A clinical trials laboratory prepares sample tubes by hand. A technician opens each tube, adds reagent, closes it, labels it, checks the code and puts it in a rack. The work is dull, hurts the wrists and causes mix-ups. The laboratory needs an enclosed benchtop machine that does all of this unattended, on tubes that come in its existing racks. It must also fit new caps from a loose supply.

The machine stands in a normal laboratory room with mains, network and compressed air at the bench. Staff load racks, caps and reagent, and must not be able to reach anything that moves under power. Reagent will be spilled now and then. The parts that touch reagent must be quick to change.

| Item | Target or limit |
|---|---|
| Volume | 25 machines a year |
| Build cost | at most €25,000 each, tooling included |
| Space | at most 1,250 wide, 900 deep, 950 mm high |
| Mass | at most 110 kg |
| Mains | 230 V, at most 280 W |
| Racks | six, ANSI/SLAS 1-2004 footprint (127.76 × 85.48 mm), up to 96 tubes at 9 mm pitch |
| Tubes, diameter × length / cap diameter | 7.6 × 40 / 8.4; 10.8 × 45 / 13; 15.5 × 72 / 17.5; 17 × 109 / 23 mm |
| Payload, a tube with its contents | 100 g |
| Cap torque, 13 mm caps | 0.5 N m, opening and closing |
| Reagent | 1 l laboratory bottle, 101 × 225 mm, GL45 neck |
| Loose 13 mm caps | at least 500 |
| Output, 10.8 mm tubes, all steps | at least 60 an hour |
| Spill | 1 l on the work surface keeps away from mains parts |

## Design

**What the tubes ask for**

Three demands set the design. The 96-place rack leaves little room for fingers between caps. The 109 mm tube has to be lifted over its neighbours. A cap needs 0.5 N m while something else holds the tube. The rest is transport.

Six racks, two wide rows of three, fill about 300 × 385 mm of deck. Labelling goes on their left, and filling, reagent and caps on their right. The tool then needs 545 mm of travel in X, 360 mm in Y and 200 mm in Z. At the top of Z, the foot of a 109 mm tube is at z 357 and its neighbours' caps end at 352, so 5 mm is left.

**One arm from the back wall**

A bridge on two X rails would be stiffer, but its front rail and beam would cross the opening where staff load racks, and would add cost. I hang a cantilever arm from two size 12 rails, 76 mm apart on a hollow 6061 beam at the rear. At full forward reach the head, about 5.2 kg, gives 51 N × 0.45 m = 23 N m, and the arm itself about 9 N m. Over 76 mm that is some 420 N, or 210 N a block, against ratings in kilonewtons. The arm is a 25 × 81.5 mm plate with windows. Through the windows it sags 51 × 425³ / (3 × 69,000 × 897,000) = 0.02 mm. Twist will be larger, because the tool hangs 101 mm beside the arm. It is steady at each station, so I teach it out.

X and Y run on toothed belts. Ball screws of that length cost more and gain nothing here. X moves about 10 kg. Its 80 N, less some 15 N of friction, gives 6 m/s², and 500 mm/s is reached in about 20 mm. Its stepper's 1.9 N m on a 15.9 mm pitch radius would hold 119 N. Y has 50 N for 5.2 kg. Z carries about 2.2 kg with the payload, or 22 N, against 100 N from a ball screw of 10 mm lead. That lead runs back under weight, so the Z motor has a power-off brake.

**Turning a cap without turning a cable**

An air gripper on a spindle needs a rotary seal, and an electric one needs a slip ring. I use two coaxial shafts instead. The hollow spindle carries four fingers, and the inner shaft carries a bronze scroll with a 20 mm lead. When both turn at one speed the cap spins; a difference opens or shuts the fingers. Both motors stay on the slide. The fingers move 9 mm each, for caps of 7 to 25 mm, in 162° of scroll.

The grip motor gives 0.9 N m. With greased friction of 0.12 I estimate 25 N a finger. A rib on each tip catches the cap's knurl, so a 13 mm cap carries 4 × 25 × 0.8 × 6.5 mm = 0.52 N m. The spindle must also react the grip motor: 0.9 + 0.5 = 1.4 N m. Its motor gives 0.8 × 2 × 0.95 = 1.5 through the gears. The tooth load is 93 N, and 7 mm from the gearhead's pilot it bends the 4 mm shaft to 104 MPa. I sink the motor into its plate to keep that lever short.

The fingers stand on the diagonals, where the space between caps is widest. Tips 2.5 mm wide leave 0.9 mm to each side neighbour in the 96 rack.

**Holding, filling, capping**

A round hole in a rack cannot resist torque, so the tube goes to a clamp with two V-notched rubber pads. At 120 N each of the four contacts carries 85 N. With friction of 0.5 that holds 4 × 85 × 0.5 × 5.4 mm = 0.92 N m on a 10.8 mm tube. Wet, it halves to 0.46, so wet tubes need the actuator's 200 N.

The gripper lifts the cap 40 mm, and a small slide brings a bent cannula 6 mm above the mouth. A syringe pump would dose more finely, but its valve and barrel need cleaning. With a peristaltic pump, the reagent touches only bottle, lance, hose and cannula on its way, and the hose changes without a tool.

For loose caps, a vibrating bowl would shake the deck that carries open tubes. I choose a steep belt with cleats 3.2 mm high. A 13 mm cap has its centre of mass 2.9 mm from its closed face, so it stays on a cleat with that face to the belt. Turned round, the centre is 5.1 mm out, still 4.3 after the belt's 7° lean, and it falls back. An air jet blows the good ones into a chute. The hopper holds 72 mm × 17,000 mm² × 0.6 / 1,062 mm³, about 690 caps.

**Twenty-five a year**

At €25,000 a machine, moulds are out: one at €6,000 adds €240 to each part in the first year. Skins are 5052 sheet, laser-cut, bent and powder-coated. Doors are acrylic, bent hot where they turn the corner. Structure is 6061, laser-cut, sawn or milled, and anodised. Chute, funnel, bin and drawer are sintered in PA12, which allows the chute's double curve. The label printer is bought complete, since developing one would never pay back.

**Liquid, power and access**

A 6 mm rim runs round the labelling bay, then along the deck's left edge, the rear partition and the right edge, and the cable grommets stand 12 mm high. Straight past the bay, the rim would leave out the deck before and behind it, and a litre spilt there could run into the 230 V labeller. One litre on the free deck, about 0.22 m², is 4.5 mm deep even if none escapes. It leaves over the front sill or through the drained bottle well. In the front corners the sill has no lip, and a 4 mm slit beside the deck leads down to the mains parts. The rim therefore passes behind the left posts and inside the right door's catch, and opens only over the lip. The terminals of mains inlet and switch sit in screwed shrouds.

Switches on three doors, on the waste drawer and on both edges of the labeller's cover lie in series with the stop button. They drop two contactors in the drives' supply and a third that feeds the labeller. Drive logic stays live, so the axes keep their positions.

Cables climb behind the partition and pass through two round energy chains, then a coil to the Z slide.

**Building it**

The floor plate goes on a stand with posts, supply and computer. The deck is built on the bench with its stations and lowered on. Beam, arm and head follow, then lintel, electrics and skins, and doors last. The rear panel, side hatch and front drawer come off or out for service.

**Check against the brief**

- Space: met. 1,095 wide over the main switch, 761 deep over the handles, 845 high.
- Mass: met. My tally with every module is about 97 kg. Weigh the first one.
- Mains: to be tested. The drives take up to 8 A × 24 V = 192 W as a cap tightens, and the rest about 45 W, which is some 265 W at the mains with the supply's losses. The labeller's 100 W must fall at another moment, which the software has to ensure.
- Racks, tubes and bottle: to be tested. The tight places are 5 mm over tall tubes, 1.5 mm between their caps and the gripper's collar as it works in the next rack, only 0.6 if a tall tube leans that way, and 0.9 mm beside fingertips.
- Payload: met. Four fingers at 25 N hold 20 N even with friction of 0.2, and 100 g weighs 1 N.
- Cap torque: to be tested. I calculate 0.52 N m, a thin margin that rests on grease; 0.69 at peak current. The 8.4 mm caps get only 0.34.
- Caps: met, 690.
- Output: to be tested. Long moves take about 8 s of the 60 s, which leaves room for starts, dosing and printing.
- Spill: not met in the deck's two front corners, to be tested elsewhere. Inside the rim, which takes in the deck before and behind the labeller, 1 l stays 6 − 4.5 = 1.5 mm below its top on a level deck, and a trial must show where the run-off at the front goes. The labeller's own top lies outside the rim, and only closed tubes should pass there. The deck's two front corners lie outside it too, and the arm carries no tube over them. Staff may still spill there, so the slit beside them must be sealed.
- Quick change of reagent parts: to be tested. Bottle, lance and hose come out by hand, but a screw holds the cannula. If a timed change is slow, it needs a thumb screw.
- Guarding: not shown while the axes run down. A finger fits through the 21 mm grip slot in the labeller's cover, and the driven label reel turns 15 mm behind that wall. An acrylic cup, 10 mm deep, therefore closes the slot and ends 5 mm short of the reel. The doors, the labeller's cover and the drawer are switched. Without the drawer a hand could reach up through the waste funnel, so pulling it out cuts the drives' power, and emptying it interrupts a run. Opening a door only cuts the power, though: 10 kg at 500 mm/s against 15 N of friction coasts for 0.3 s and 80 mm. The doors need locks that hold until the axes stand.
- Cost: not costed. The parts list has to be priced against the €25,000. Belts, sheet metal, sintered nylon and the bought labeller serve it.

Three more weak spots remain. The arm cannot work in the rear right corner, where the feeder stands. The X buffers are thin for a full-speed crash. They must take 10 × 0.5² / 2 = 1.25 J, and their thickness has to be worked out for that before release. Dosing accuracy and cap sorting need trials.

design.py (build123d, millimetres) builds the pieces and their assembly, and ends with product, the parts list, where each made piece names the folder of its shop programs. Part 1 of 6:

FILE: design.py
"""Benchtop tube processor: a cantilever XYZ gantry with a turning four-finger gripper, a tube clamp, a cap feeder, a pump and a labeller."""

import math

from build123d import *


# x runs from the cabinet's left face, y from its front face, z from the bench.

# ---- Cabinet
WIDTH, DEPTH, HEIGHT, CORNER_R = 800, 735, 845, 80
SHEET, THIN, PANE, LIP, GAP = 2, 1.5, 6, 24, 1  # skins, gantry covers, glazing, folded lips, gap round the doors
SKIRT_Z, SILL_Z, DECK_Z, LINTEL_Z, HOOD_Z = 35, 210, 218, 628, 640
FLOOR_T, DECK_T, FLOOR_INSET = 5, 8, 4.5
FLOOR_Z = SKIRT_Z + SHEET + FLOOR_T
UNDER_DECK = DECK_Z - DECK_T
LIP_HOLE = 16  # from a skin's outer face to the screws in its lip
SILL_LIP, SILL_SCREWS = (190, 790), (220, 500, 772)  # the skirt's upper lip, under the deck
FEET = [(x, y) for x in (98, 748) for y in (42, 610)]
FOOT_D, FOOT_PAD, FOOT_STEM, FOOT_H, FOOT_NUT = 52, 3, 10, 58, (14, 17.4, 7.5)  # the press-in nut: hole, body, height
POST = 25
RIM, RIM_R = (2, 6), 13  # thickness and height, and the radius of the corners
RIM_WAY = [(200, 7), (200, 33, RIM_R), (9, 33, 45), *[(x, y, RIM_R) for x, y in ((9, 123), (175, 123), (175, 329), (16, 329), (16, 551.5), (791.5, 551.5), (791.5, 80), (764.5, 80))], (764.5, 7)]  # the wet face of the rim: it closes the front corners, and turns a spill out over the sill's lip
HATCH = (359, 529, 59, 169)
HATCH_X, HATCH_SCREW = WIDTH - SHEET - POST / 2, (385, 157)
BASE_POSTS = [(55, 85), (440, 42), (780, 70), (HATCH_X, HATCH_SCREW[0]), (HATCH_X, 518), (440, 598), (24, 440)]
UPRIGHTS, UPRIGHT_W, UPRIGHT_DEEP = (72.5, 727.5), 20, 50
LINTEL_OPENING = (26, 770, 32)  # left, right and front edge
WALL_Y, WALL_TOP, WALL_LIP = 554, 505, 34  # the partition behind the deck
DRIVE_COVER_X = 712
LIGHT_BAR, DRAWER_HOLE, START_BUTTON = (144, 289, 83, 99), (688, 753, 70, 202), (773, 98)
PORTS, PORT_T = (552, 711, 66, 168), 3  # the window of the connector plate, and its thickness
INLET_POCKET, POCKET_DEEP = (653, 697, 76, 160), 16
MAIN_SWITCH, ROUND_SOCKET, AIR_Z, MAINS_Z = (568, 149), (631, 149), 143, 102
MAINS_CUTOUT, MAINS_HOLES = (31.5, 27.5), 36  # fused IEC 60320 C14 inlet
SOCKET_FLANGE, SOCKET_HOLES, SOCKET_BORE = (26, 31, 2), (19, 24), 22  # D-size panel socket
BLANK_STRIP = (562, 632, 119, 125)
INLET_SHROUD, SWITCH_SHROUD, SHROUD_WALL, SHROUD_EAR = (38, 34, 34, 54), (33, 33, 42, 43), 1.5, 3.5  # width, height, depth and the pitch of their screws
MODULE_Y, MODULE_PITCH, MODULE_Z, MODULE = 566, 21, 90, (19, 40, 1.5)
RATING_PLATE = (618, 720, 210, 260)
STOP_BUTTON = (160, 690)  # on the hood's left side
FAN, FAN_SIZE, FAN_HOLES = (640, 560), 80, 71.5
PANEL_THREAD = 16  # M16 x 1 of buttons, switches and sockets

# ---- Doors
FRONT_HINGE_X, RIGHT_HINGE_Y, LEFT_HINGE_Y = 172, 554, 386
HINGE_W, HINGE_H, LEAF_T, KNUCKLE_D, HINGE_HOLES, HINGE_OUT = 42, 46, 5, 11, (25, 32), 6
HINGE_BOSS = (9, 17, 0.6)  # round the screw that sets the torque: offset, diameter, height
HINGE_Z, LEFT_HINGE_Z = (263.5, 586.5), (370, 586.5)
DOOR_SWING = {"Front door": (141.4, "Left handle"), "Right door": (183.8, "Right panel"), "Left door": (182.1, "Left panel")}  # and what each door meets there
SPLIT_Z = 313  # between the corner pane and the left door
LEFT_DOOR_X = 149
STRIP_W, LEFT_STRIP_X, RIGHT_STRIP_X = 27, 123, 749
GRIP_Z, GRIP_SIDE, GRIP_OUT = (314, 537), 9, 24
LEFT_STUDS, RIGHT_STUDS = (345, 470, 600), (250, 425, 600)
HINGE_POST, CATCH_POST, CORNER_POST = (151.5, 171.5, 0, 30), (743, 763, 12, 32), (124, 149, 6, 26)
RIGHT_POST, LEFT_POST = (778, 798, 556, 576), (2, 12, 388, 413)
SWITCH, SWITCH_Z = (80, 8, 10), 634  # magnetic door switches in the lintel
SWITCH_CABLE_D, SWITCH_CABLE_L = 5, 18
FRONT_SWITCH_X, RIGHT_SWITCH_Y, LEFT_SWITCH_Y = 701, 59, 140
MAGNET_Z = 633  # each door has a magnet before the middle of its switch
FRONT_MAGNETS, LEFT_MAGNET = [(659, MAGNET_Z), (FRONT_SWITCH_X, MAGNET_Z)], (LEFT_SWITCH_Y, MAGNET_Z)
RIGHT_MAGNETS = [(38, MAGNET_Z), (RIGHT_SWITCH_Y, MAGNET_Z), (21, 222), (59, 222)]
DOOR_CATCH = (781.5, 793.5, 14, 64, 8)  # it holds the right door by its lower magnets

# ---- Labeller
LAB_X, LAB_Y0, LAB_Y1, LAB_Z, LAB_TOP = -275, 127, 385, 189, 310
LAB_PLATE_T, LAB_COVER_T, LAB_COVER_END = 12, 4, -4
LAB_BAY = (172, 131, 321)  # the deck's cut-out: right, front and rear edge
LAB_NOTCH, LAB_RELIEF = (-225, -65, 70), (-267, -219, 174)
REEL, REEL_D, REEL_CORE = (-153, 256), 220, 76
RIBBONS, LAB_LEVERS = [(24, 176), (103, 165)], [(84, 286), (112, 278)]
LAB_STATION, STATION_Z, LAB_ROLLER = (148, 292), 254, (14, 36, 6, 8)  # diameter, height, journal, its length
DRIVE_ROLLER_Y, PINCH_Y, PINCH_PITCH, PINCH_RANGE = 304.5, 281, 15, (-16, 6)  # the two idle rollers press tubes of 7 to 26 mm on the driven one
PINCH_SLIDE, PINCH_RODS = (31, 16, 19.5), (5, 16, 239)  # the slide; diameter, pitch and height of its guide rods
LAB_GRIP = (-197, -96, 211, 232)
GRIP_CUP = (10, 8, 4)  # the cup that closes the grip slot: its depth, its pocket's depth, its wall
LAB_TAB = (-160, -140, 6)  # the cover's tab drops into a notch of the rear wall
LAB_KEY = [(-256, 358), (-226, 358)]
LAB_BARS = (LAB_Y0 + 5 + POST / 2, LAB_Y1 - 5 - POST / 2)
LAB_BOSSES, LAB_WALL_T = [(-20, 110), (-230, 110)], 3
LAB_SWITCH_X, LAB_GROMMET = (-70, -178), (402, 184)  # the cover's rear and front interlock: whichever edge is lifted, one of them opens
LAB_REBATE = (30, 139.5, 175)  # right end, back and floor of the step that takes the front switch and its cable

# ---- Profile rails: width, height, hole pitch, block width, block length, height over the block, block holes across and along
RAIL12, RAIL15 = (12, 8, 25, 27, 45.4, 13, 20, 20), (15, 10, 40, 32, 42, 16, 25, 20)
RAIL_SEAT, RAIL_ROOM, RAIL_END, RAIL_FLOOR, BLOCK_PITCH = 0.5, 0.5, 6, 3.5, 46.6
NEMA17, NEMA23 = (42, 31, 22, 5), (57, 47.14, 38.1, 8)  # flange, hole square, pilot, shaft
STOP_L, STOP_W, STOP_Z, STOP_SPIGOT, BUFFER_T = 11.5, 20, (2, 12.5), (5.9, 3), 4  # rail stops; the spigot stands in the rail's counterbore
SHAFT_OUT, FLAT, BRACKET_T = 24, 0.5, 3  # motor shafts, depth of the flats for set screws, chain brackets
CHAIN_D, CHAIN_R, CHAIN_END, CHAIN_HOLES = 18, 55, (20, 42, 22), 32  # round energy chains and their end brackets

# ---- X axis
X_RANGE = (-173, 372)
BEAM_X, BEAM_Y, BEAM_Z, BEAM_WALL = (20, 775), (565, 615), (505, 625), 6
X_RAIL_Z, X_RAIL_HOLE, X_RAIL_HOLES = (526, 602), 28, 28
X_RAIL_Y = BEAM_Y[0] + RAIL_SEAT
X_BLOCKS = (240.2, 291.8)  # they meet the buffers 1 mm beyond the range, with the arm still 4 mm from the left door
CARRIAGE_T = 12
CARRIAGE_Y1 = X_RAIL_Y - RAIL12[5]
CARRIAGE_Y0 = CARRIAGE_Y1 - CARRIAGE_T
CARRIAGE, HORN, STEP = (192, 335, 508, 622), (260, 304), (208, 641.5)
WEB_X, WEB_Z, WEB, WINDOW_D = 282, 562, (30, 52, 4), 36
LUG_X, LUG_PITCH, LUG, LUG_HOLES = 268, 80, (18, 10, 3), 9
X_PULLEY_D, X_BELT, X_BELT_Z = 30.7, (16, 2), 663  # 20 teeth of 5 mm pitch; belt width and thickness
X_CLAMP, X_CLAMP_T = (262, 302, 645, 681), 20
X_BELT_Y = CARRIAGE_Y1 + X_CLAMP_T + X_BELT[1] + X_PULLEY_D / 2
X_IDLER_X, X_MOTOR_X, X_MOTOR_Z, X_GROOVES = 57.5, 720, (673, 679), (5, 3.1, 2.1)  # pitch, width and depth of the clamp's grooves
X_MOTOR_POST, TENSIONER, TENSION_LUG = (749, 769), (48, 94), (98, 110)
X_CHAIN_Y, X_CHAIN_FIX, X_CHAIN_END, X_CHAIN_STRAIGHT = 640, 375, 290, 300
HORN_TOP = HOOD_Z + CHAIN_END[2] + 2 * CHAIN_R

# ---- Y axis
Y_RANGE = (-26, 334)
ARM_COVER, ARM_SLOT = (192, 252, 42, 538, 495, 626), (68, 602)
ARM_X, ARM_W, ARM_Y, ARM_Z = 218, 25, 66, (508.5, 590)
ARM_SCREWS, ARM_DOWELS, ARM_ACCESS_D, NOSE_Z = (546, 563, 580), (516, 532), 12, (545, 620)
Y_RAIL_HOLE, Y_RAIL_HOLES, Y_BLOCKS = 82, 12, (120, 178)
Y_SEAT = ARM_Z[1] + RAIL15[5]
Y_CARRIAGE, Y_LEG = (200, 95, 203.5), (244, 157, 650)  # left edge, front, rear; the upright leg's face, rear, top
Y_PULLEY_D, Y_BELT, Y_BELT_Z = 18.3, (9, 1.3), 634.5  # 20 teeth of 3 mm pitch
Y_BELT_X = Y_LEG[0] - Y_BELT[1] - Y_PULLEY_D / 2
Y_IDLER_Y, Y_MOTOR_Y, Y_MOTOR_T, Y_CLAMP_Y, Y_GROOVES = 55, 517, 4, 126, (3, 2.1, 1.2)
TRAY_X, TRAY_W, TRAY_T, TRAY_Z = 222, 56, 3, 660
Y_MOTOR_Z, TRAY_BOSS = STEP[1] + Y_MOTOR_T, (STEP[0], 236, 479, 493)  # the boss of the motor plate carries the tray
BUMPER, BUMPER_X = (12, 3), (ARM_X, X_BLOCKS[0])  # two at each end; the right one stands between the screws of the X block
X_LANE = 135  # at this Y the lifted head passes behind the bottle and the pump, and before the feeder
Y_CHAIN_FIX, Y_CHAIN_END, Y_CHAIN_STRAIGHT = 300, 150, 190
COVER_STANDOFF_Y, TRAY_STANDOFF_X = 495, 215

# ---- Z axis
Z_RANGE = (-97, 103)  # it lifts a 15 ml tube over its neighbours
TOOL_X, TOOL_Y = 319, 126
HEAD, HEAD_Z, HEAD_R, HEAD_T = (256, 360, 85, 202), 467, 8, 10
HEAD_TOP = TRAY_Z + TRAY_T + CHAIN_END[2] + 2 * CHAIN_R
HEAD_FACE = HEAD[0] + HEAD_T
Z_RAIL_HOLE, Z_RAIL_HOLES, Z_BLOCKS = 475.7, 14, (612, 612 + BLOCK_PITCH)
HEAD_CREST, HEAD_TONGUE, HEAD_DOWELS = (142, 807), (144, 156, 420), (105, 193)  # the plate's parts behind the rail's top and behind the sensor bar
SLIDE_X0 = HEAD_FACE + RAIL12[5]
SLIDE_X1 = SLIDE_X0 + 10
SLIDE_W, SLIDE_Z, SLIDE_COVER, COVER_SLOT = 58, (434, 682), (352, 432, 576), (449, 475)
SLIDE_Y0, SLIDE_Y1 = TOOL_Y - SLIDE_W / 2, TOOL_Y + SLIDE_W / 2
SCREW_X, SCREW_Y, SCREW_D, SCREW_LEAD, SCREW_Z, JOURNAL_D = 304, 178, 10, 10, (438, 715), 6
SCREW_END_D, SCREW_THREAD = 4, (691, 700)  # the M6 nut passes over the end that the coupling takes
NUT_Z, NUT_D, NUT_HOLES = (540, 564), 20, 29
Z_BEARING, Z_BEARING_Z, Z_MOTOR_Z, COUPLING = (6, 17, 6, 10), (676, 692), (732, 742), (19, 25, 704)
RING_PROUD = 0.3  # the outer rings of the screw's and the spindle's bearings stand out of their seats, so that the retainers clamp them
SENSOR_BAR, BAR_SCREWS, TUBE_SENSOR = (138, 409, 468), (426, 462), (22, 8, 7)  # front, bottom and top of the bar; its foot sees the tube in the lifted fingers

# ---- Gripper
COLLAR, COLLAR_R, COLLAR_Z, CAM_Z, COLLAR_ROOF = 52, 8, (393, 430), 406, 6
FINGER_Z, FINGER_T, FINGER_TIP, FINGER_ROOT = (355, 370), 5, (3.3, 2.5), 16
FINGER_LEAD = (3, 0.6)  # length and depth of the lead-ins on a tip's sides and rib
FINGER_RIB = 0.5  # it catches in the cap's knurl
JAW_W, JAW_H, JAW_R = 8, 8, (7.4, 24)  # the sliding head of a finger
JAW_COVER_T, JAW_RIM, COVER_PLAY, CAM_GAP = 2, 1.2, 0.1, 0.3  # the heads run under a fixed bronze cover, and the cam turns clear of it
JAW_TOP = CAM_Z - JAW_COVER_T
GRIP_RANGE = (7, 25)  # diameters between the ribs
PIN_D, PIN_R, CAM_LEAD, CAM_GROOVE, CAM_D, CAM_T, CAM_ROOM, CAM_HUB = 3, 14, 20, 5, 46, 7.5, 47, 16
CAM_COLLAR = (15, 492.5, 498.5)  # diameter, bottom, top
CAM_SHAFT_D, CAM_PLAY, CAM_SHAFT_TOP, CAM_SOCKET, CAM_FLAT, BUSH = 8, 0.04, 500, 9, (5.5, 12.5), (10, 8)
SPINDLE_FLAT, SPINDLE_PRESS, SPACER_BORE, PINION_FACE = (15, 6), 0.01, 21, 7
SPINDLE_RELIEF, GEAR_SEAT, INNER_BORE, RETAINER, FLAG_L = 14.9, 14.97, 15.1, (40, 32), 8  # retainer: diameter and hole circle; the gear's long screw is the home flag
JAW_HOLES = (26, 45.4)  # pitches of the jaw guide's dowels, and crosswise of its screws
SLIDE_DOWELS, SLIDE_WIRE = (24, 32), (336, 107)  # pitches for the spindle housing and the motor plate; the home sensor's hole
FLAG_SENSOR_Y, LEAD_R, LEAD_TURN = 124, 12, 102  # the home sensor stands back from the slide's cover, so that its lead can turn toward that hole
SPINDLE_BEARING, HOUSING_Z = (15, 24, 5, 17.9), (434, 474)  # 6802
SPINDLE_FLANGE, SPINDLE_PILOT, SPINDLE_TOP, FLANGE_PCD = (32, 4), 17.5, 492, 25
MODULE_M, WHEEL_TEETH, PINION_TEETH, GEAR_Z, BACKLASH = 0.8, 40, 20, (486, 492), 0.06
PINION_ANGLE, GEARMOTOR, GRIP_PLATE_Z = 39, (22, 84, 17, 12, 4, 17), (501, 509)  # diameter, length, hole circle, pilot, shaft, its length
SPINDLE_MOTOR_L, SPINDLE_MOTOR_Z, MOTOR_WELL = 88, 498, (22.4, 28, 3)  # the motor is sunk in a well (bore, outside, floor), so that the teeth mesh 9 mm from its face
PINION_HUB = (10, 6)  # it lies below the teeth
GEAR_CENTRES = MODULE_M * (WHEEL_TEETH + PINION_TEETH) / 2
PINION = (TOOL_X + GEAR_CENTRES * math.cos(math.radians(PINION_ANGLE)), TOOL_Y + GEAR_CENTRES * math.sin(math.radians(PINION_ANGLE)))

# ---- Tubes and racks (ANSI/SLAS 1-2004 footprint)
TUBE, CAP = (10.8, 45), (13, 8)
HELD_CAP_Z = 366
RACK_W, RACK_L, RACK_SUNK, RACK_PLAY = 85.48, 127.76, 3, 0.25
RACK_EDGE_R, RACK96_FOOT = 2, (15, 1.2)  # the blend on the store and the tall racks; height and ledge of the foot
RACK96_BORE = 7.8  # with the foot at the standard's upper limit, a cap stands within 0.4 mm of its place, and a fingertip has 0.9 mm to each side
STORE, STORE_T, STORE_HOLES, DOWEL_SLOT = (176, 473, 82, 466), 6, (270, 60), (6, 4.04)
RACK_X, RACK_Y = [228.5 + 96 * k for k in range(3)], (169, 389)
OUTPUT_RACK = (RACK_X[2] + 6, RACK_Y[1])  # it stands further right, so that the collar clears the tall tubes beside it
RACK_PLACES = [*[(x, RACK_Y[0]) for x in RACK_X], *[(x, RACK_Y[1]) for x in RACK_X[:2]], OUTPUT_RACK]
RACK_Z = DECK_Z + STORE_T - RACK_SUNK
RACK_BASE_H, PEDESTAL_H, RACK_TOP_T, RACK_FLOOR, RACK_SCREW = 28, 48, 12, 3, 59
PEDESTAL_FLOOR = 28  # an open tube stands 13 mm out of the top plate
GRID48 = (6, 8, 13.5, 14)
# Block racks: grid, height, depth of the holes, tube diameter and length, cap diameter and height.
RACK96, RACK24, RACK12 = ((8, 12, 9, 9), 30, 26, (7.6, 40), (8.4, 6)), ((4, 6, 20, 20), 62, 40, (15.5, 72), (17.5, 18)), ((3, 4, 27, 30), 83, 64, (17, 109), (23, 13))

# ---- Tube clamp and dosing slide behind the pump
CLAMP_Y, CLAMP_W, MOUTH_Z = 305, 50, 338  # a tube of any length hangs through the clamp with its mouth at this height
CLAMP_X, CLAMP_Z, CLAMP_POST, CLAMP_TOP = 501, (298.5, 317), (575, 587), 374
CLAMP_POCKET, CLAMP_SLOT, CLAMP_BOLTS = (509, 28, 303), (512, 542, 23), 39  # pocket: left end, width, floor; slot: ends, width
CLAMP_AXIS_Z, CLAMP_JAW, CLAMP_STROKE, JAW_PLAY = 309.5, (548.5, 572.5), 24, 0.15
PAD, PAD_VEE = (7.6, 27.6, 12), 4.6  # two 90 degree vees, for tubes of 7 to 22 mm
FIXED_VEE, OPEN_VEE = CLAMP_POCKET[0] + PAD[0] - PAD_VEE, CLAMP_JAW[0] - PAD[0] + PAD_VEE
NEMA11 = (28, 23, 22, 5)
CLAMP_ACTUATOR, DOSING_ACTUATOR = (55, 6, 64, 4), (60, 5, 68, 3)  # length of the case; diameter, length and thread of the rod
DOSING_Y, DOSING_Z, DOSING_STROKE, HOLDER = CLAMP_Y - 9, 357.5, 35, (547, 573, 10)
HOLDER_ARM, HOLDER_WEB, ROD_HOLE, HOLDER_BOSS = (-14, -6.5), 3, 3.2, 12  # the arm's faces from the rod's axis; the web that the rod's nut clamps; length of the guide pin's boss
GUIDE_PIN, GUIDE_OFFSET, GUIDE_SLOT = (6, 60), 21, (8, 6.1)  # the pin runs in a slot of the post, and keeps the cannula upright within 0.2 degrees
CANNULA_X, CANNULA_D, CANNULA_WALL, CANNULA_R, CANNULA_L = 551, 2, 0.4, 5, 32
CANNULA_TIP = MOUTH_Z + 6  # a hanging drop, 3 mm long, clears the rim; the dose goes in as a free jet, and the pump then draws back
LID_T, LID_SCREWS = 6, (508, 538)
GUTTER, GUTTER_Y, GUTTER_DRAIN, GUTTER_WALL = (10, 4.5), (275.5, 309), 7, 3  # width and depth; under the parked tip it leads drips over the lid's edge into the tray
DRIP_TRAY, DRIP_H, DRIP_WALL = (500, 573, 262, 342), 30, 3  # it holds 0.13 l, and takes what the pump primes with

# ---- Pump and bottle
PUMP, PUMP_SIZE, PUMP_Z, PUMP_HEAD, PUMP_ROOF, PUMP_BOLTS = (595, 210), 90, (300, 346), (68, 54), 10, 76
BOTTLE, BOTTLE_D, BOTTLE_H, BOTTLE_Z, NECK = (575, 112), 101, 225, 121, (45, 4)  # 1 l laboratory bottle; its GL45 thread
WELL_D, WELL_FLOOR, WELL_PCD = 122, 8, 114
DRAIN, DRAIN_THREAD, DRAIN_BARB, DRAIN_HOSE = (BOTTLE[0], BOTTLE[1] + 46), (6, 7), (6, 16), 8  # the well drains through the floor plate
PUMP_WALL, LANCE_WALL, HOSE_D = 3, 0.3, 3.2  # the hose is pushed onto the lance and the cannula
PUMP_SEAM, HOSE_PORTS = 267, (40, 16)  # pitch and height of the head's ports
FLOW_SENSOR, FLOW_Z = (20, 36, 14), 323  # on the back of the pump's block
LANCE_D, LANCE_TOP, HOOP, SLEEVE = 2.5, 423, (2.5, 28, 75), (9, 369, 385)
HOOP_R, HOOP_Y = 10, -5
FUNNEL_RIM, FUNNEL_HOLE = (632, 750, 58, 130, 6), (674, 746, 76, 124)

# ---- Cap feeder, about the axis of its lower roller: x across the belt, u backward through it, v up along it
FEEDER_AT, FEEDER_LEAN, FEEDER_CENTRES = (694, 362, 246), 7, 280
FEEDER_INSIDE, SIDE_T, SIDE_W, ROLLER_D, FEEDER_BEARING = 56, 8, 54, 40, (10, 19, 5, 12.9)  # 6800
CLEAT_BELT, CLEAT, CLEATS = (55.4, 2), (3.2, 2, 20), 14  # width, thickness; height, thickness, pitch: only a cap with its closed side to the belt stays on
ROLLER_SOCKET, JET_D, JET_TONGUE = (6, 19), 1.5, (9, 4)  # the nozzle's tongue brings the jet down to the caps' middle
GUIDE_T, GUIDE_RELIEF = 8, 4  # over the belt the guides stand 1 mm clear of a riding cap
ELBOW = (8, 14)  # the air fitting: from its seat to the hose's axis, and down to its mouth
BED_V, BED_T, EXIT_V = (30, 250), 20, 190
EXIT_NOTCH, NOZZLE_X, CAP_GUIDE_V = (EXIT_V - 7, EXIT_V + 16), 18, (122, 172)
LANE_COVER = (-22, 262, 229)  # x and v where its slanted edge begins, and v where it ends
HOPPER_Y, HOPPER_Z, HOPPER_KNEE, CHEEK_T, CHEEK_V, SCOOP_T, SCOOP_R, SCOOP_SLOPE = 150, (222, 384), 227, 4, 168, 2, 40, 30  # the hopper holds 690 caps, which slide on acrylic from 22 degrees
CHUTE_X, CHUTE_V = -114, 130
CHUTE_W, CHUTE_DEEP, CHUTE_R, NEST_Y = 14.5, 9.2, 35, 410
NEST_WALLS = (3, 7)  # heights of the side walls and the end wall
BIN, BIN_H = (662, 786, 420, 528), 65
DRAWER_FRONT, DRAWER_L, DRAWER_GRIP = (686, 755, 68, 204, 8), 250, (173, 28)
DRAWER_RIM, DRAWER_LEAD = (3, 2), 3  # width and thickness of the front's rim; the chamfer that finds the guide
DRAWER_SWITCH = (260, 89)  # y and z of the drawer's switch, on the end wall of the guide
BELT_CAPS = [(-22, 11), (-6, 11), (-12, 9), (-1, 7), (-9, 6), (-20, 5), (-16, 4), (2, 4)]  # x and cleat of each riding cap

# ---- Electrics
PANEL, PANEL_T, PANEL_WINDOWS = (60, 740, 235, 490), 3, [(100, 245, 255, 345), (435, 550, 255, 345)]  # the cooling air passes the windows
PANEL_Y = BEAM_Y[1] + UPRIGHT_DEEP
BOARD, BOARD_AT, BOARD_HOLE, BOARD_STANDOFF = (150, 80, 1.6), (340, 288), 5, 10
BOARD_INPUTS, BOARD_OUTPUTS = ["start", "socket", "nest", "Z home", "Y home", "flow", "X home"], ["supply", "fan", "feeder", "valve", "brake", "light", "bus"]
BOARD_R, TERMINAL_PITCH, TERMINAL_Y = 2, 17, 32
UNIT_EAR, EAR_T = 12, 3
# Cased units: width, length, height
SUPPLY, COMPUTER, NETWORK, VALVE = (215, 115, 50), (140, 100, 45), (90, 60, 25), (50, 40, 60)
STEPPER_DRIVE, SERVO_DRIVE, RELAY = (75, 94, 25), (60, 60, 20), (45, 75, 55)
CONTACTOR, BREAKER = (45, 58, 50), (70, 60, 50)
CABLE_HOLES, CABLE_HOLE_D, GROMMET_NECK = [(615, CLAMP_Y), (560, 362), PUMP, (741, 329)], 14, 12  # the deck's grommets stand twice as high as its rim
WALL_GROMMET, GROMMET_HOLE = (52, 287), 10
READER_BEND, READER_TURN, READER_OUT, READER_BRACKET = (51, 350), 55, 28, (28, 40, 36)  # the bracket turns the reader toward the gripper's travel; its foot, leg and height
READER_WINDOW, READ_DISTANCE = (0, 6, 20), 120
EARTH = {"inlet": (700, 700, 0), "plate": (700, 718, 0), "supply": (685, 660, -90), "labeller": (230, 300, 180), "side": (770, 590, 90), "rear": (640, 718, 0)}  # the floor's lugs: x, y, heading
PORT_EARTH, SIDE_EARTH, REAR_EARTH, LAB_EARTH = (631.5, 177), (670, 235), (680, 110), (300, 110)
SENSOR, SENSOR_PAD = (8, 22, 8), 3

# ======================================================================== Where each piece stands

UP, DOWN, LEFT, RIGHT, FORE, BACK = (0, 0, 1), (0, 0, -1), (-1, 0, 0), (1, 0, 0), (0, -1, 0), (0, 1, 0)
AT, SERIES, SETS, HOLES, FASTENERS = {}, [], {}, {}, {}
CLEARANCE = {2: 2.4, 2.5: 2.9, 3: 3.4, 4: 4.5, 5: 5.5, 6: 6.6}
PITCH = {2: 0.4, 2.5: 0.45, 3: 0.5, 4: 0.7, 5: 0.8, 6: 1, 8: 1.25, 10: 1.5, 16: 1}
TAP_DRILL = {2: 1.6, 2.5: 2.05, 3: 2.5, 4: 3.3, 5: 4.2, 6: 5}
CAP_HEAD = {2: 3.8, 2.5: 4.5, 3: 5.5, 4: 7, 5: 8.5, 6: 10}
COUNTERBORE = {2.5: 5, 3: 6.5, 4: 8, 5: 10, 6: 11}
STANDARD = {"Cap screw": "ISO4762", "Button screw": "ISO7380", "Countersunk screw": "ISO10642", "Set screw": "ISO4026", "Stud": "STUD", "Dowel": "ISO2338"}
CAP_SCREW, BUTTON, SUNK, SET, STUD, DOWEL = STANDARD
CLINCH_HOLE = 5.4


def aim(point, z, x=None):
    """A place whose z axis points the given way."""
    return Plane(point, x_dir=x or (BACK if abs(Vector(z).X) > 0.9 else RIGHT), z_dir=z).location


def stand(piece, *places, group=None):
    """Stands copies of a piece in the machine; a group gathers copies that go in together."""
    for place in places:
        AT.setdefault(piece, []).append(place if isinstance(place, Location) else Pos(*place))
        SETS.setdefault(group, []).append(f"{piece}-{len(AT[piece])}")


def screws(group, kind, d, length, way, seats, through, into=None, sunk=0, clinch=None, frame=Pos(), lock=False):
    """A hole series with its screws: clearance in the pieces they pass through, a thread or a clinch nut in the last. Cap screws and set screws always get thread lock."""
    size = f"{'' if kind == DOWEL else 'M'}{d:g}x{length:g}"
    piece = f"{kind} {size}" + ", thread lock" * (lock or kind in (CAP_SCREW, SET))
    FASTENERS[piece] = (kind, d, length, size)
    for seat in seats:
        place = frame * aim(seat, way if kind in (STUD, DOWEL) else -Vector(way))
        stand(piece, place, group=group)
        SERIES.append(dict(kind=kind, d=d, length=length, axis=frame * aim(seat, way), through=through, into=into, sunk=sunk, clinch=clinch, piece=piece))
        if clinch:
            stand("Clinch nut M4", frame * aim(Vector(seat) + Vector(way) * clinch, way), group=f"{into} clinch")


def studs(group, length, way, seats, sheet, through, grip):
    """Flush studs pressed into a skin, with their nuts."""
    screws(f"{group} studs", STUD, 4, length, way, seats, through, sheet)
    stand("Nut M4", *[aim(Vector(seat) + Vector(way) * grip, way) for seat in seats], group=f"{group} nuts")


def panel_unit(piece, point, out, grip, x=None):
    """A button, switch or socket with its nut behind the sheet."""
    stand(piece, aim(point, out, x))
    stand("Panel nut", aim(Vector(point) - Vector(out) * grip, -Vector(out)), group=f"{piece} nut")


def chain_end(group, place, into):
    """The end bracket of an energy chain, which leaves it toward +x."""
    stand("Chain end", place, group=group)
    screws(f"{group} screws", CAP_SCREW, 3, 8, DOWN, [(-CHAIN_END[0] / 2, s * CHAIN_HOLES / 2, 4) for s in (-1, 1)], ["Chain end"], into, frame=place)


def middle(box):
    return (box[0] + box[1]) / 2, (box[2] + box[3]) / 2


def square(x, y, dx, dy=None):
    return [(x + i * dx / 2, y + j * (dy or dx) / 2) for i in (-1, 1) for j in (-1, 1)]


def circle(x, y, pcd, count, start=0):
    return [(x + pcd / 2 * math.cos(a := math.radians(start + 360 * k / count)), y + pcd / 2 * math.sin(a)) for k in range(count)]


def grid(x, y, columns, rows, dx, dy):
    return [(x + (i - (columns - 1) / 2) * dx, y + (j - (rows - 1) / 2) * dy) for i in range(columns) for j in range(rows)]


def level(points, z):
    return [(x, y, z) for x, y in points]


# ---- Frame
stand("Floor plate", (0, 0, FLOOR_Z - FLOOR_T))
stand("Deck", (0, 0, UNDER_DECK))
stand("Deck rim", (0, 0, DECK_Z))
stand("Lintel", (0, 0, LINTEL_Z))
stand("Foot", *level(FEET, 0))
stand("Press-in nut", *level(FEET, FLOOR_Z - FLOOR_T))
stand("Foot nut", *level(FEET, FLOOR_Z - FLOOR_T - FOOT_NUT[2] - 5))
stand("Base post", *level(BASE_POSTS, FLOOR_Z))
stand("Upright", *[(x, BEAM_Y[1] + UPRIGHT_DEEP / 2, FLOOR_Z) for x in UPRIGHTS])
stand("Labeller bar", *[(LAB_X + SHEET, y, FLOOR_Z + POST / 2) for y in LAB_BARS])
DOOR_POSTS = {"Hinge post": HINGE_POST, "Catch post": CATCH_POST, "Right post": RIGHT_POST, "Left post": LEFT_POST, "Corner post": CORNER_POST}
for name, box in DOOR_POSTS.items():
    stand(name, (*middle(box), DECK_Z))
POST_SCREWS = [(middle(HINGE_POST)[0], 19), middle(CATCH_POST), middle(RIGHT_POST), (middle(LEFT_POST)[0] + 0.5, middle(LEFT_POST)[1] + 4), middle(CORNER_POST)]
UPRIGHT_ENDS = [(x, BEAM_Y[1] + UPRIGHT_DEEP * k / 4) for x in UPRIGHTS for k in (1, 3)]
screws("floor screws", SUNK, 6, 20, UP, level(BASE_POSTS, FLOOR_Z - FLOOR_T), ["Floor plate"], "Base post")
screws("floor screws", SUNK, 6, 20, UP, level(UPRIGHT_ENDS, FLOOR_Z - FLOOR_T), ["Floor plate"], "Upright")
screws("floor screws", SUNK, 6, 20, UP, [(x, y, FLOOR_Z - FLOOR_T) for x in (45, 150) for y in LAB_BARS], ["Floor plate"], "Labeller bar")
screws("deck screws", SUNK, 5, 20, DOWN, level(BASE_POSTS, DECK_Z), ["Deck"], "Base post")
screws("deck edge screws", CAP_SCREW, 4, 25, FORE, [(x, PANEL_Y - 35, DECK_Z - DECK_T / 2) for x in UPRIGHTS], ["Upright"], "Deck", sunk=35)
for name, spot in zip(DOOR_POSTS, POST_SCREWS):
    screws("post screws", CAP_SCREW, 4, 20, UP, [(*spot, UNDER_DECK)], ["Deck"], name)
    if name != "Corner post":
        screws("lintel screws", SUNK, 4, 20, DOWN, [(*spot, HOOD_Z)], ["Lintel"], name)
screws("lintel screws", SUNK, 5, 25, DOWN, level(UPRIGHT_ENDS, HOOD_Z), ["Lintel"], "Upright")

# ---- Skins
NEAR, FAR = LIP_HOLE, WIDTH - LIP_HOLE
stand("Front skirt", (0, 0, SKIRT_Z))
stand("Right panel", (WIDTH, 0, SKIRT_Z))
stand("Left panel", (0, LEFT_HINGE_Y, SKIRT_Z))
stand("Rear panel", (0, DEPTH, SKIRT_Z))
stand("Hood front", (0, 0, HOOD_Z))
stand("Hood rear", (WIDTH, DEPTH, HOOD_Z))
stand("Roof", (0, 0, HEIGHT - SHEET))
stand("Partition", (0, WALL_Y, DECK_Z))
stand("Drive cover", (DRIVE_COVER_X, WALL_Y, WALL_TOP))
stand("Hatch", (WIDTH, HATCH[0], HATCH[2]))
stand("Hatch knob", aim((WIDTH, *HATCH_SCREW), RIGHT))
stand("Rating plate", aim((WIDTH, *middle(RATING_PLATE)), RIGHT))
screws("skirt screws", BUTTON, 4, 8, UP, level([(226, NEAR), (607, NEAR), (NEAR, 104)], SKIRT_Z), ["Front skirt"], "Floor plate")
screws("sill screws", SUNK, 4, 16, DOWN, [(x, NEAR, DECK_Z) for x in SILL_SCREWS], ["Deck"], "Front skirt", clinch=DECK_T + SHEET)
screws("right panel screws", BUTTON, 4, 8, UP, [(FAR, y, SKIRT_Z) for y in (30, 331, 680)], ["Right panel"], "Floor plate")
screws("left panel screws", BUTTON, 4, 8, UP, [(NEAR, y, SKIRT_Z) for y in (410, 680)], ["Left panel"], "Floor plate")
for name, x in (("Left panel", NEAR), ("Right panel", FAR)):
    screws("rear panel screws", BUTTON, 4, 8, FORE, [(x, DEPTH, z) for z in (70, 340, 610)], ["Rear panel"], name, clinch=2 * SHEET)
HOOD_GRIP = HOOD_Z - LINTEL_Z + SHEET
screws("hood front screws", SUNK, 4, 20, UP, level([(110, NEAR), (400, NEAR), (630, NEAR)], LINTEL_Z), ["Lintel"], "Hood front", clinch=HOOD_GRIP)
screws("hood left screws", SUNK, 4, 20, UP, level([(NEAR, 230), (NEAR, 645)], LINTEL_Z), ["Lintel"], "Hood front", clinch=HOOD_GRIP)
screws("hood right screws", SUNK, 4, 20, UP, level([(FAR, 200), (FAR, 645)], LINTEL_Z), ["Lintel"], "Hood rear", clinch=HOOD_GRIP)
screws("partition screws", BUTTON, 4, 10, DOWN, [(x, WALL_Y + 24, DECK_Z + SHEET) for x in (120, 400, 680)], ["Partition"], "Deck")
screws("partition top screws", BUTTON, 4, 8, UP, [(x, WALL_Y + 24, WALL_TOP - SHEET) for x in (180, 620)], ["Partition"], "X beam")
screws("drive cover screws", BUTTON, 4, 8, BACK, [(RIGHT_POST[0] + 8, WALL_Y, z) for z in (520, 616)], ["Drive cover"], "Right post")
stand("Light bar", aim((middle(LIGHT_BAR)[0], SHEET, middle(LIGHT_BAR)[1]), FORE))
studs("light bar", 10, BACK, [(x, 0, middle(LIGHT_BAR)[1]) for x in (LIGHT_BAR[0] - 12, LIGHT_BAR[1] + 12)], "Front skirt", ["Light bar"], 2 * SHEET)
panel_unit("Start button", (START_BUTTON[0], 0, START_BUTTON[1]), FORE, SHEET)
panel_unit("Stop button", (0, *STOP_BUTTON), LEFT, SHEET)
stand("Fan", aim((FAN[0], DEPTH - SHEET, FAN[1]), FORE))
screws("fan screws", BUTTON, 4, 10, FORE, [(x, DEPTH, z) for x, z in square(*FAN, FAN_HOLES)], ["Rear panel"], "Fan")

# ---- Connector plate
PORT_X, POCKET_Y = WIDTH - SHEET, middle(INLET_POCKET)[0]
POCKET_X = PORT_X - PORT_T - POCKET_DEEP
stand("Connector plate", (PORT_X, *middle(PORTS)))
stand("Inlet pocket", (PORT_X - PORT_T, *middle(INLET_POCKET)))
studs("connector plate", 10, LEFT, [(WIDTH, y, z) for y, z in square(*middle(PORTS), 140, PORTS[3] - PORTS[2] + 20)], "Right panel", ["Connector plate"], SHEET + PORT_T)
stand("Earth lug", aim((PORT_X - PORT_T, *PORT_EARTH), LEFT), group="plate lug")
studs("earth", 10, LEFT, [(PORT_X, *PORT_EARTH)], "Connector plate", [], PORT_T + 1)
stand("Earth lug", aim((PORT_X, *SIDE_EARTH), LEFT, FORE), group="side lug")
studs("side earth", 10, LEFT, [(WIDTH, *SIDE_EARTH)], "Right panel", [], SHEET + 1)
stand("Earth lug", aim((REAR_EARTH[0], DEPTH - SHEET, REAR_EARTH[1]), FORE, DOWN), group="rear lug")
studs("rear earth", 10, FORE, [(REAR_EARTH[0], DEPTH, REAR_EARTH[1])], "Rear panel", [], SHEET + 1)
stand("Inlet shroud", aim((POCKET_X - 4, POCKET_Y, MAINS_Z), LEFT))
studs("pocket", 30, LEFT, [(PORT_X, POCKET_Y + s * INLET_SHROUD[3] / 2, MAINS_Z) for s in (-1, 1)], "Connector plate", ["Inlet pocket", "Inlet shroud"], PORT_X - POCKET_X + 4 + SHROUD_EAR)
stand("Switch shroud", aim((PORT_X - PORT_T, *MAIN_SWITCH), LEFT, UP))
screws("shroud screws", BUTTON, 3, 6, RIGHT, [(PORT_X - PORT_T - SHROUD_EAR, MAIN_SWITCH[0], MAIN_SWITCH[1] + s * SWITCH_SHROUD[3] / 2) for s in (-1, 1)], ["Switch shroud"], "Connector plate")
stand("Blanking strip", aim((PORT_X, *middle(BLANK_STRIP)), RIGHT))
panel_unit("Main switch", (PORT_X, *MAIN_SWITCH), RIGHT, PORT_T)
stand("Round socket", aim((PORT_X, *ROUND_SOCKET), RIGHT))
screws("socket screws", BUTTON, 3, 6, DOWN, [(s * SOCKET_HOLES[0] / 2, -s * SOCKET_HOLES[1] / 2, SOCKET_FLANGE[2]) for s in (-1, 1)], ["Round socket"], "Connector plate", frame=AT["Round socket"][0])
panel_unit("Air inlet", (POCKET_X, POCKET_Y, AIR_Z), RIGHT, 4)
stand("Mains inlet", aim((POCKET_X, POCKET_Y, MAINS_Z), RIGHT))
screws("inlet screws", BUTTON, 3, 6, LEFT, [(POCKET_X + 2, POCKET_Y, MAINS_Z + s * MAINS_HOLES / 2) for s in (-1, 1)], ["Mains inlet"], "Inlet pocket")
for k in range(4):
    name = "Blank module" if k else "Network socket"
    stand(name, aim((PORT_X, MODULE_Y + k * MODULE_PITCH, MODULE_Z), RIGHT))
    screws("module screws", BUTTON, 3, 6, LEFT, [(PORT_X + MODULE[2], MODULE_Y + k * MODULE_PITCH, MODULE_Z + s * 15.5) for s in (-1, 1)], [name], "Connector plate")

# ---- Doors: each hinge has its axis on z, its fixed leaf toward -x and its back on y = 0
stand("Front door", (FRONT_HINGE_X, 0, SILL_Z))
stand("Right door", (WIDTH, RIGHT_HINGE_Y, SILL_Z))
stand("Left door", (0, 0, SPLIT_Z))
stand("Corner pane", (0, 0, SILL_Z))
stand("Right handle", (RIGHT_STRIP_X, 0, SILL_Z))
stand("Left handle", (LEFT_STRIP_X, 0, SPLIT_Z))
stand("Corner strip", (LEFT_STRIP_X, 0, SILL_Z))
HINGES = {
    "Front door": ([aim((FRONT_HINGE_X, 0, z), UP, RIGHT) for z in HINGE_Z], [], "Hinge post"),
    "Right door": ([aim((WIDTH, RIGHT_HINGE_Y, z), DOWN, FORE) for z in HINGE_Z], ["Right panel"], "Right post"),
    "Left door": ([aim((0, LEFT_HINGE_Y, z), UP, FORE) for z in LEFT_HINGE_Z], ["Left panel"], "Left post"),
}
for door, (places, skin, post) in HINGES.items():
    stand("Hinge fixed leaf", *places, group=f"{door} fixed leaves")
    stand("Hinge moving leaf", *places, group=f"{door} moving leaves")
    stand("Hinge backing plate", *[place * Pos(HINGE_HOLES[0] / 2, PANE, 0) for place in places], group=f"{door} plates")
    for place in places:
        fixed, moving = ([(s * HINGE_HOLES[0] / 2, -LEAF_T, k * HINGE_HOLES[1] / 2) for k in (-1, 1)] for s in (-1, 1))
        screws(f"{door} post screws", SUNK, 4, 16, BACK, fixed, ["Hinge fixed leaf", *skin], post, frame=place)
        screws(f"{door} screws", SUNK, 4, 16, BACK, moving, ["Hinge moving leaf", door], "Hinge backing plate", frame=place)
studs("right handle", 12, BACK, [(RIGHT_STRIP_X + STRIP_W / 2, -SHEET, z) for z in RIGHT_STUDS], "Right handle", ["Front door"], SHEET + PANE)
studs("left handle", 12, BACK, [(LEFT_STRIP_X + STRIP_W / 2, -SHEET, z) for z in LEFT_STUDS], "Left handle", ["Left door"], SHEET + PANE)
studs("corner strip", 35, BACK, [(middle(CORNER_POST)[0], -SHEET, z) for z in (245, 295)], "Corner strip", ["Corner pane", "Corner post"], SHEET + CORNER_POST[3])
SWITCH_IN = PANE + GAP + SWITCH[1]
SWITCHES = [aim((FRONT_SWITCH_X, SWITCH_IN, SWITCH_Z), FORE), aim((WIDTH - SWITCH_IN, RIGHT_SWITCH_Y, SWITCH_Z), RIGHT), aim((SWITCH_IN, LEFT_SWITCH_Y, SWITCH_Z), LEFT)]
stand("Door switch", *SWITCHES, group="lintel switches")
for place in SWITCHES:
    screws("switch screws", CAP_SCREW, 3, 10, DOWN, [(s * 30, 0, 4) for s in (-1, 1)], ["Door switch"], "Lintel", sunk=4, frame=place)
stand("Door magnet", *[aim((x, PANE, z), FORE) for x, z in FRONT_MAGNETS], group="Front door magnets")
stand("Door magnet", *[aim((WIDTH - PANE, y, z), RIGHT) for y, z in RIGHT_MAGNETS], group="Right door magnets")
stand("Door magnet", aim((PANE, *LEFT_MAGNET), LEFT), group="Left door magnets")
stand("Door catch", (*middle(DOOR_CATCH), DECK_Z))
screws("catch screws", CAP_SCREW, 3, 10, DOWN, level(grid(*middle(DOOR_CATCH), 1, 2, 0, 16), DECK_Z + 4), ["Door catch"], "Deck", sunk=4)

# ---- Labeller
LAB_PLATE_Z = LAB_Z + LAB_PLATE_T
stand("Labeller", (0, LAB_Y0, FLOOR_Z + POST))
stand("Label reel", (*REEL, LAB_PLATE_Z))
stand("Ribbon spool", *level(RIBBONS, LAB_PLATE_Z))
stand("Labeller knob", *level(RIBBONS, 288), *level(LAB_LEVERS, 286))
LAB_ROLLERS = [(LAB_STATION[0], DRIVE_ROLLER_Y), *grid(LAB_STATION[0], PINCH_Y, 2, 1, PINCH_PITCH, 0)]
stand("Label roller", *level(LAB_ROLLERS, STATION_Z))
stand("Pinch slide", (LAB_STATION[0], PINCH_Y, STATION_Z))
stand("Earth lug", aim((LAB_BAY[0] - 3, *LAB_EARTH), RIGHT, DOWN), group="labeller lug")
screws("labeller earth screw", BUTTON, 4, 6, LEFT, [(LAB_BAY[0] - 2, *LAB_EARTH)], [], "Labeller")
stand("Labeller housing", (LAB_X, LAB_Y0, SKIRT_Z))
stand("Labeller rear wall", (LAB_X + LIP, LAB_Y1, SKIRT_Z))
stand("Labeller cover", (LAB_X, LAB_Y0, LAB_Z))
stand("Labeller cover end", (LAB_X, LAB_Y0, LAB_Z))
stand("Grip cup", (middle(LAB_GRIP)[0], LAB_Y0 + LAB_COVER_T, middle(LAB_GRIP)[1]))
stand("Cover key", (sum(x for x, _ in LAB_KEY) / 2, LAB_KEY[0][1], LAB_TOP - LAB_COVER_T))
screws("labeller screws", CAP_SCREW, 6, 35, UP, [(x, y, FLOOR_Z) for x in (-240, -40) for y in LAB_BARS], ["Labeller bar"], "Labeller")
screws("housing screws", BUTTON, 5, 12, RIGHT, [(LAB_X, y, FLOOR_Z + POST / 2) for y in LAB_BARS], ["Labeller housing"], "Labeller bar")
screws("rear wall screws", BUTTON, 5, 12, FORE, [(x, LAB_Y1, z) for x, z in LAB_BOSSES], ["Labeller rear wall"], "Labeller")
screws("cover key screws", BUTTON, 5, 12, DOWN, level(LAB_KEY, LAB_TOP), ["Labeller cover"], "Cover key")
COVER_SWITCH_Z, COVER_MAGNETS = LAB_Z - SWITCH[2] / 2, [(x, LAB_Z + 7) for x in LAB_SWITCH_X]
for side, (x, z), out, seat_y, wall_y, into in (("rear", COVER_MAGNETS[0], BACK, LAB_Y1, LAB_Y1 - LAB_COVER_T, "Labeller rear wall"), ("front", COVER_MAGNETS[1], FORE, LAB_REBATE[1], LAB_Y0 + LAB_COVER_T, "Labeller")):
    place = aim((x, seat_y, COVER_SWITCH_Z), out)
    stand("Door switch", place, group=f"{side} cover switch")
    screws(f"{side} cover switch screws", CAP_SCREW, 3, 8, DOWN, [(s * 30, 0, 4) for s in (-1, 1)], ["Door switch"], into, sunk=4, frame=place)
    stand("Door magnet", aim((x, wall_y, z), out), group=f"{side} cover magnet")
stand("Grommet", aim((0, *LAB_GROMMET), LEFT), group="panel grommet")

# ---- X axis
X_HOLES = [X_RAIL_HOLE + k * RAIL12[2] for k in range(X_RAIL_HOLES)]
stand("X beam", (BEAM_X[0], sum(BEAM_Y) / 2, sum(BEAM_Z) / 2))
stand("X rail", *[aim((X_RAIL_HOLE, X_RAIL_Y, z), FORE) for z in X_RAIL_Z])
stand("Rail block 12", *[aim((x, X_RAIL_Y, z), FORE) for z in X_RAIL_Z for x in X_BLOCKS], group="X blocks")
stand("Rail stop", *[aim((x, X_RAIL_Y, z), FORE, way) for z in X_RAIL_Z for x, way in ((X_HOLES[0], RIGHT), (X_HOLES[-1], LEFT))], group="X stops")
screws("beam screws", CAP_SCREW, 6, 30, FORE, [(x, PANEL_Y - 30, z) for x in UPRIGHTS for z in (530, 595)], ["Upright"], "X beam", sunk=30)
screws("X rail screws", CAP_SCREW, 3, 10, BACK, [(x, X_RAIL_Y - RAIL_FLOOR, z) for z in X_RAIL_Z for x in X_HOLES[1:-1:2]], [], "X beam")
screws("X stop screws", CAP_SCREW, 3, 16, BACK, [(x, X_RAIL_Y - 9.5, z) for z in X_RAIL_Z for x in (X_HOLES[0], X_HOLES[-1])], ["Rail stop"], "X beam", sunk=3)
stand("X carriage", (CARRIAGE[0], CARRIAGE_Y1, CARRIAGE[2]))
stand("Carriage web", (WEB_X, CARRIAGE_Y0, WEB_Z))
screws("X block screws", CAP_SCREW, 3, 10, BACK, [(x, CARRIAGE_Y0 + 5, z) for rail in X_RAIL_Z for block in X_BLOCKS for x, z in square(block, rail, RAIL12[7], RAIL12[6])], ["X carriage"], "Rail block 12", sunk=5)
screws("web screws", SUNK, 4, 12, BACK, [(WEB_X, CARRIAGE_Y0 - WEB[2], WEB_Z + s * 18) for s in (-1, 1)], ["Carriage web"], "X carriage", lock=True)

stand("Carriage lug", *[aim((LUG_X, CARRIAGE_Y0, WEB_Z + s * LUG_PITCH / 2), FORE) for s in (-1, 1)])
screws("web screws", SUNK, 3, 10, BACK, [(x, CARRIAGE_Y0 - LUG[2], z) for x, z in square(LUG_X, WEB_Z, LUG_HOLES, LUG_PITCH)], ["Carriage lug"], "X carriage", lock=True)
stand("X motor post", (sum(X_MOTOR_POST) / 2, X_BELT_Y, BEAM_Z[1]))
stand("X motor plate", (X_MOTOR_X, X_BELT_Y, X_MOTOR_Z[0]))
stand("X motor", (X_MOTOR_X, X_BELT_Y, X_MOTOR_Z[1]))
stand("X motor shaft", (X_MOTOR_X, X_BELT_Y, X_MOTOR_Z[1]))
stand("X pulley", (X_MOTOR_X, X_BELT_Y, X_BELT_Z))
stand("X belt", (X_IDLER_X, X_BELT_Y, X_BELT_Z))
stand("X belt block", (middle(X_CLAMP)[0], CARRIAGE_Y1, X_BELT_Z))
stand("X belt clamp", aim((middle(X_CLAMP)[0], CARRIAGE_Y1 + X_CLAMP_T, X_BELT_Z), BACK))
TENSIONER_TOP = BEAM_Z[1] + 12
stand("Tensioner", (X_IDLER_X, X_BELT_Y, BEAM_Z[1]))
stand("Tension lug", (sum(TENSION_LUG) / 2, X_BELT_Y, BEAM_Z[1]))
stand("X idler stud", (X_IDLER_X, X_BELT_Y, X_BELT_Z))
stand("X idler", (X_IDLER_X, X_BELT_Y, X_BELT_Z))
screws("X post screws", CAP_SCREW, 6, 60, DOWN, [(sum(X_MOTOR_POST) / 2, X_BELT_Y + s * 12, X_MOTOR_Z[1]) for s in (-1, 1)], ["X motor plate", "X motor post"], "X beam")
screws("X motor screws", CAP_SCREW, 5, 12, DOWN, level(square(X_MOTOR_X, X_BELT_Y, NEMA23[1]), X_MOTOR_Z[1] + 5), ["X motor"], "X motor plate")
screws("X pulley screw", SET, 4, 8, BACK, [(X_MOTOR_X, X_BELT_Y - 11.5, X_BELT_Z)], [], "X pulley")
screws("X clamp screws", CAP_SCREW, 4, 40, BACK, [(x, CARRIAGE_Y0, z) for x, z in square(*middle(X_CLAMP), 24, 26)], ["X carriage", "X belt block"], "X belt clamp")
TENSIONER_SCREWS = [(TENSIONER[1] - 14, X_BELT_Y + s * 9) for s in (-1, 1)]
screws("tensioner screws", CAP_SCREW, 5, 20, DOWN, level(TENSIONER_SCREWS, TENSIONER_TOP), [], "X beam")
screws("lug screws", CAP_SCREW, 4, 20, DOWN, [(sum(TENSION_LUG) / 2, X_BELT_Y + s * 12, TENSIONER_TOP) for s in (-1, 1)], ["Tension lug"], "X beam")
screws("tension screw", CAP_SCREW, 4, 20, LEFT, [(TENSIONER[1] + 20, X_BELT_Y, BEAM_Z[1] + 6)], [], "Tension lug")  # its tip pushes the tensioner
stand("X chain bracket", (HORN[0], CARRIAGE_Y0, HORN_TOP))
screws("X bracket screws", CAP_SCREW, 4, 12, DOWN, [(x, CARRIAGE_Y0 + CARRIAGE_T / 2, HORN_TOP + BRACKET_T) for x in (HORN[0] + 10, HORN[1] - 10)], ["X chain bracket"], "X carriage")
chain_end("X chain foot", aim((X_CHAIN_FIX, X_CHAIN_Y, HOOD_Z), UP, RIGHT), "Lintel")
chain_end("X chain top", aim((X_CHAIN_END, X_CHAIN_Y, HORN_TOP), DOWN, RIGHT), "X chain bracket")

# ---- Y axis
Y_HOLES = [Y_RAIL_HOLE + k * RAIL15[2] for k in range(Y_RAIL_HOLES)]
NOSE_Y = ARM_COVER[2] + THIN
stand("Arm beam", (ARM_X, CARRIAGE_Y0, ARM_Z[0]))
stand("Arm nose", (ARM_X, ARM_Y, NOSE_Z[0]))
stand("Arm left cover", (ARM_COVER[0], ARM_COVER[2], ARM_COVER[4]))
stand("Arm right cover", (ARM_COVER[1], ARM_COVER[2], ARM_COVER[4]))
stand("Y rail", aim((ARM_X, Y_RAIL_HOLE, ARM_Z[1]), UP, BACK))
stand("Rail block 15", *[aim((ARM_X, y, ARM_Z[1]), UP, BACK) for y in Y_BLOCKS])
stand("Y carriage", (HEAD[0], Y_CARRIAGE[1], Y_SEAT))
for x in BUMPER_X:
    stand("Bumper", aim((x, ARM_Y, Y_SEAT + 6), FORE), group="front bumper")
    stand("Bumper", aim((x, CARRIAGE_Y0, Y_SEAT + 6), BACK), group="rear bumper")
screws("arm screws", CAP_SCREW, 6, 20, FORE, [(ARM_X, CARRIAGE_Y1 - 6.5, z) for z in ARM_SCREWS], ["X carriage"], "Arm beam", sunk=6.5)
for z, through in zip(ARM_DOWELS, (["X carriage"], [])):  # the second dowel stands in a slot
    screws("arm dowels", DOWEL, 4, 16, FORE, [(ARM_X, CARRIAGE_Y0 + 7, z)], through, "Arm beam")
screws("nose screws", CAP_SCREW, 5, 25, BACK, [(ARM_X, NOSE_Y + 7.5, z) for z in (555, 577)], ["Arm nose"], "Arm beam", sunk=7.5)
screws("Y rail screws", CAP_SCREW, 3, 12, DOWN, [(ARM_X, y, ARM_Z[1] + RAIL_FLOOR + 2) for y in (*Y_HOLES[1:-1:2], Y_HOLES[-1])], [], "Arm beam")
screws("Y block screws", CAP_SCREW, 3, 10, DOWN, [(x, y, Y_SEAT + 6.5) for block in Y_BLOCKS for x, y in square(ARM_X, block, RAIL15[6], RAIL15[7])], ["Y carriage"], "Rail block 15", sunk=5.5)
stand("Cover standoff", aim((ARM_X - ARM_W / 2, COVER_STANDOFF_Y, 550), LEFT), aim((ARM_X, COVER_STANDOFF_Y, ARM_Z[0]), DOWN))
screws("arm left cover screws", BUTTON, 4, 8, RIGHT, [(ARM_COVER[0], 57, z) for z in (559, 596)], ["Arm left cover"], "Arm nose", lock=True)
screws("arm left cover screws", BUTTON, 4, 8, RIGHT, [(ARM_COVER[0], COVER_STANDOFF_Y, 550)], ["Arm left cover"], lock=True)
screws("arm right cover screws", BUTTON, 3, 8, LEFT, [(ARM_COVER[1], 52, 559)], ["Arm right cover"], "Arm nose", lock=True)
screws("arm bottom screw", BUTTON, 4, 8, UP, [(ARM_X, COVER_STANDOFF_Y, ARM_COVER[4])], ["Arm right cover"], lock=True)
stand("Y motor plate", (Y_BELT_X, Y_MOTOR_Y, STEP[1]))
stand("Y motor", (Y_BELT_X, Y_MOTOR_Y, Y_MOTOR_Z))
stand("Y motor shaft", (Y_BELT_X, Y_MOTOR_Y, Y_MOTOR_Z))
stand("Y pulley", aim((Y_BELT_X, Y_MOTOR_Y, Y_BELT_Z), DOWN))
stand("Y idler stud", (Y_BELT_X, Y_IDLER_Y, Y_BELT_Z))
stand("Y idler", (Y_BELT_X, Y_IDLER_Y, Y_BELT_Z))
stand("Y belt", aim((Y_BELT_X, Y_IDLER_Y, Y_BELT_Z), UP, BACK))
stand("Y belt clamp", aim((Y_LEG[0], Y_CLAMP_Y, Y_BELT_Z), LEFT))
Y_PLATE_SCREWS = [(x, CARRIAGE_Y0 + CARRIAGE_T / 2) for x in (Y_BELT_X - 14, Y_BELT_X + 14)]
screws("Y plate screws", CAP_SCREW, 4, 12, DOWN, level(Y_PLATE_SCREWS, Y_MOTOR_Z), [], "X carriage")
screws("Y motor screws", SUNK, 3, 8, UP, level(square(Y_BELT_X, Y_MOTOR_Y, NEMA17[1]), STEP[1]), ["Y motor plate"], "Y motor", lock=True)
screws("Y pulley screw", SET, 3, 5, BACK, [(Y_BELT_X, Y_MOTOR_Y - 7, Y_BELT_Z - 10.5)], [], "Y pulley")
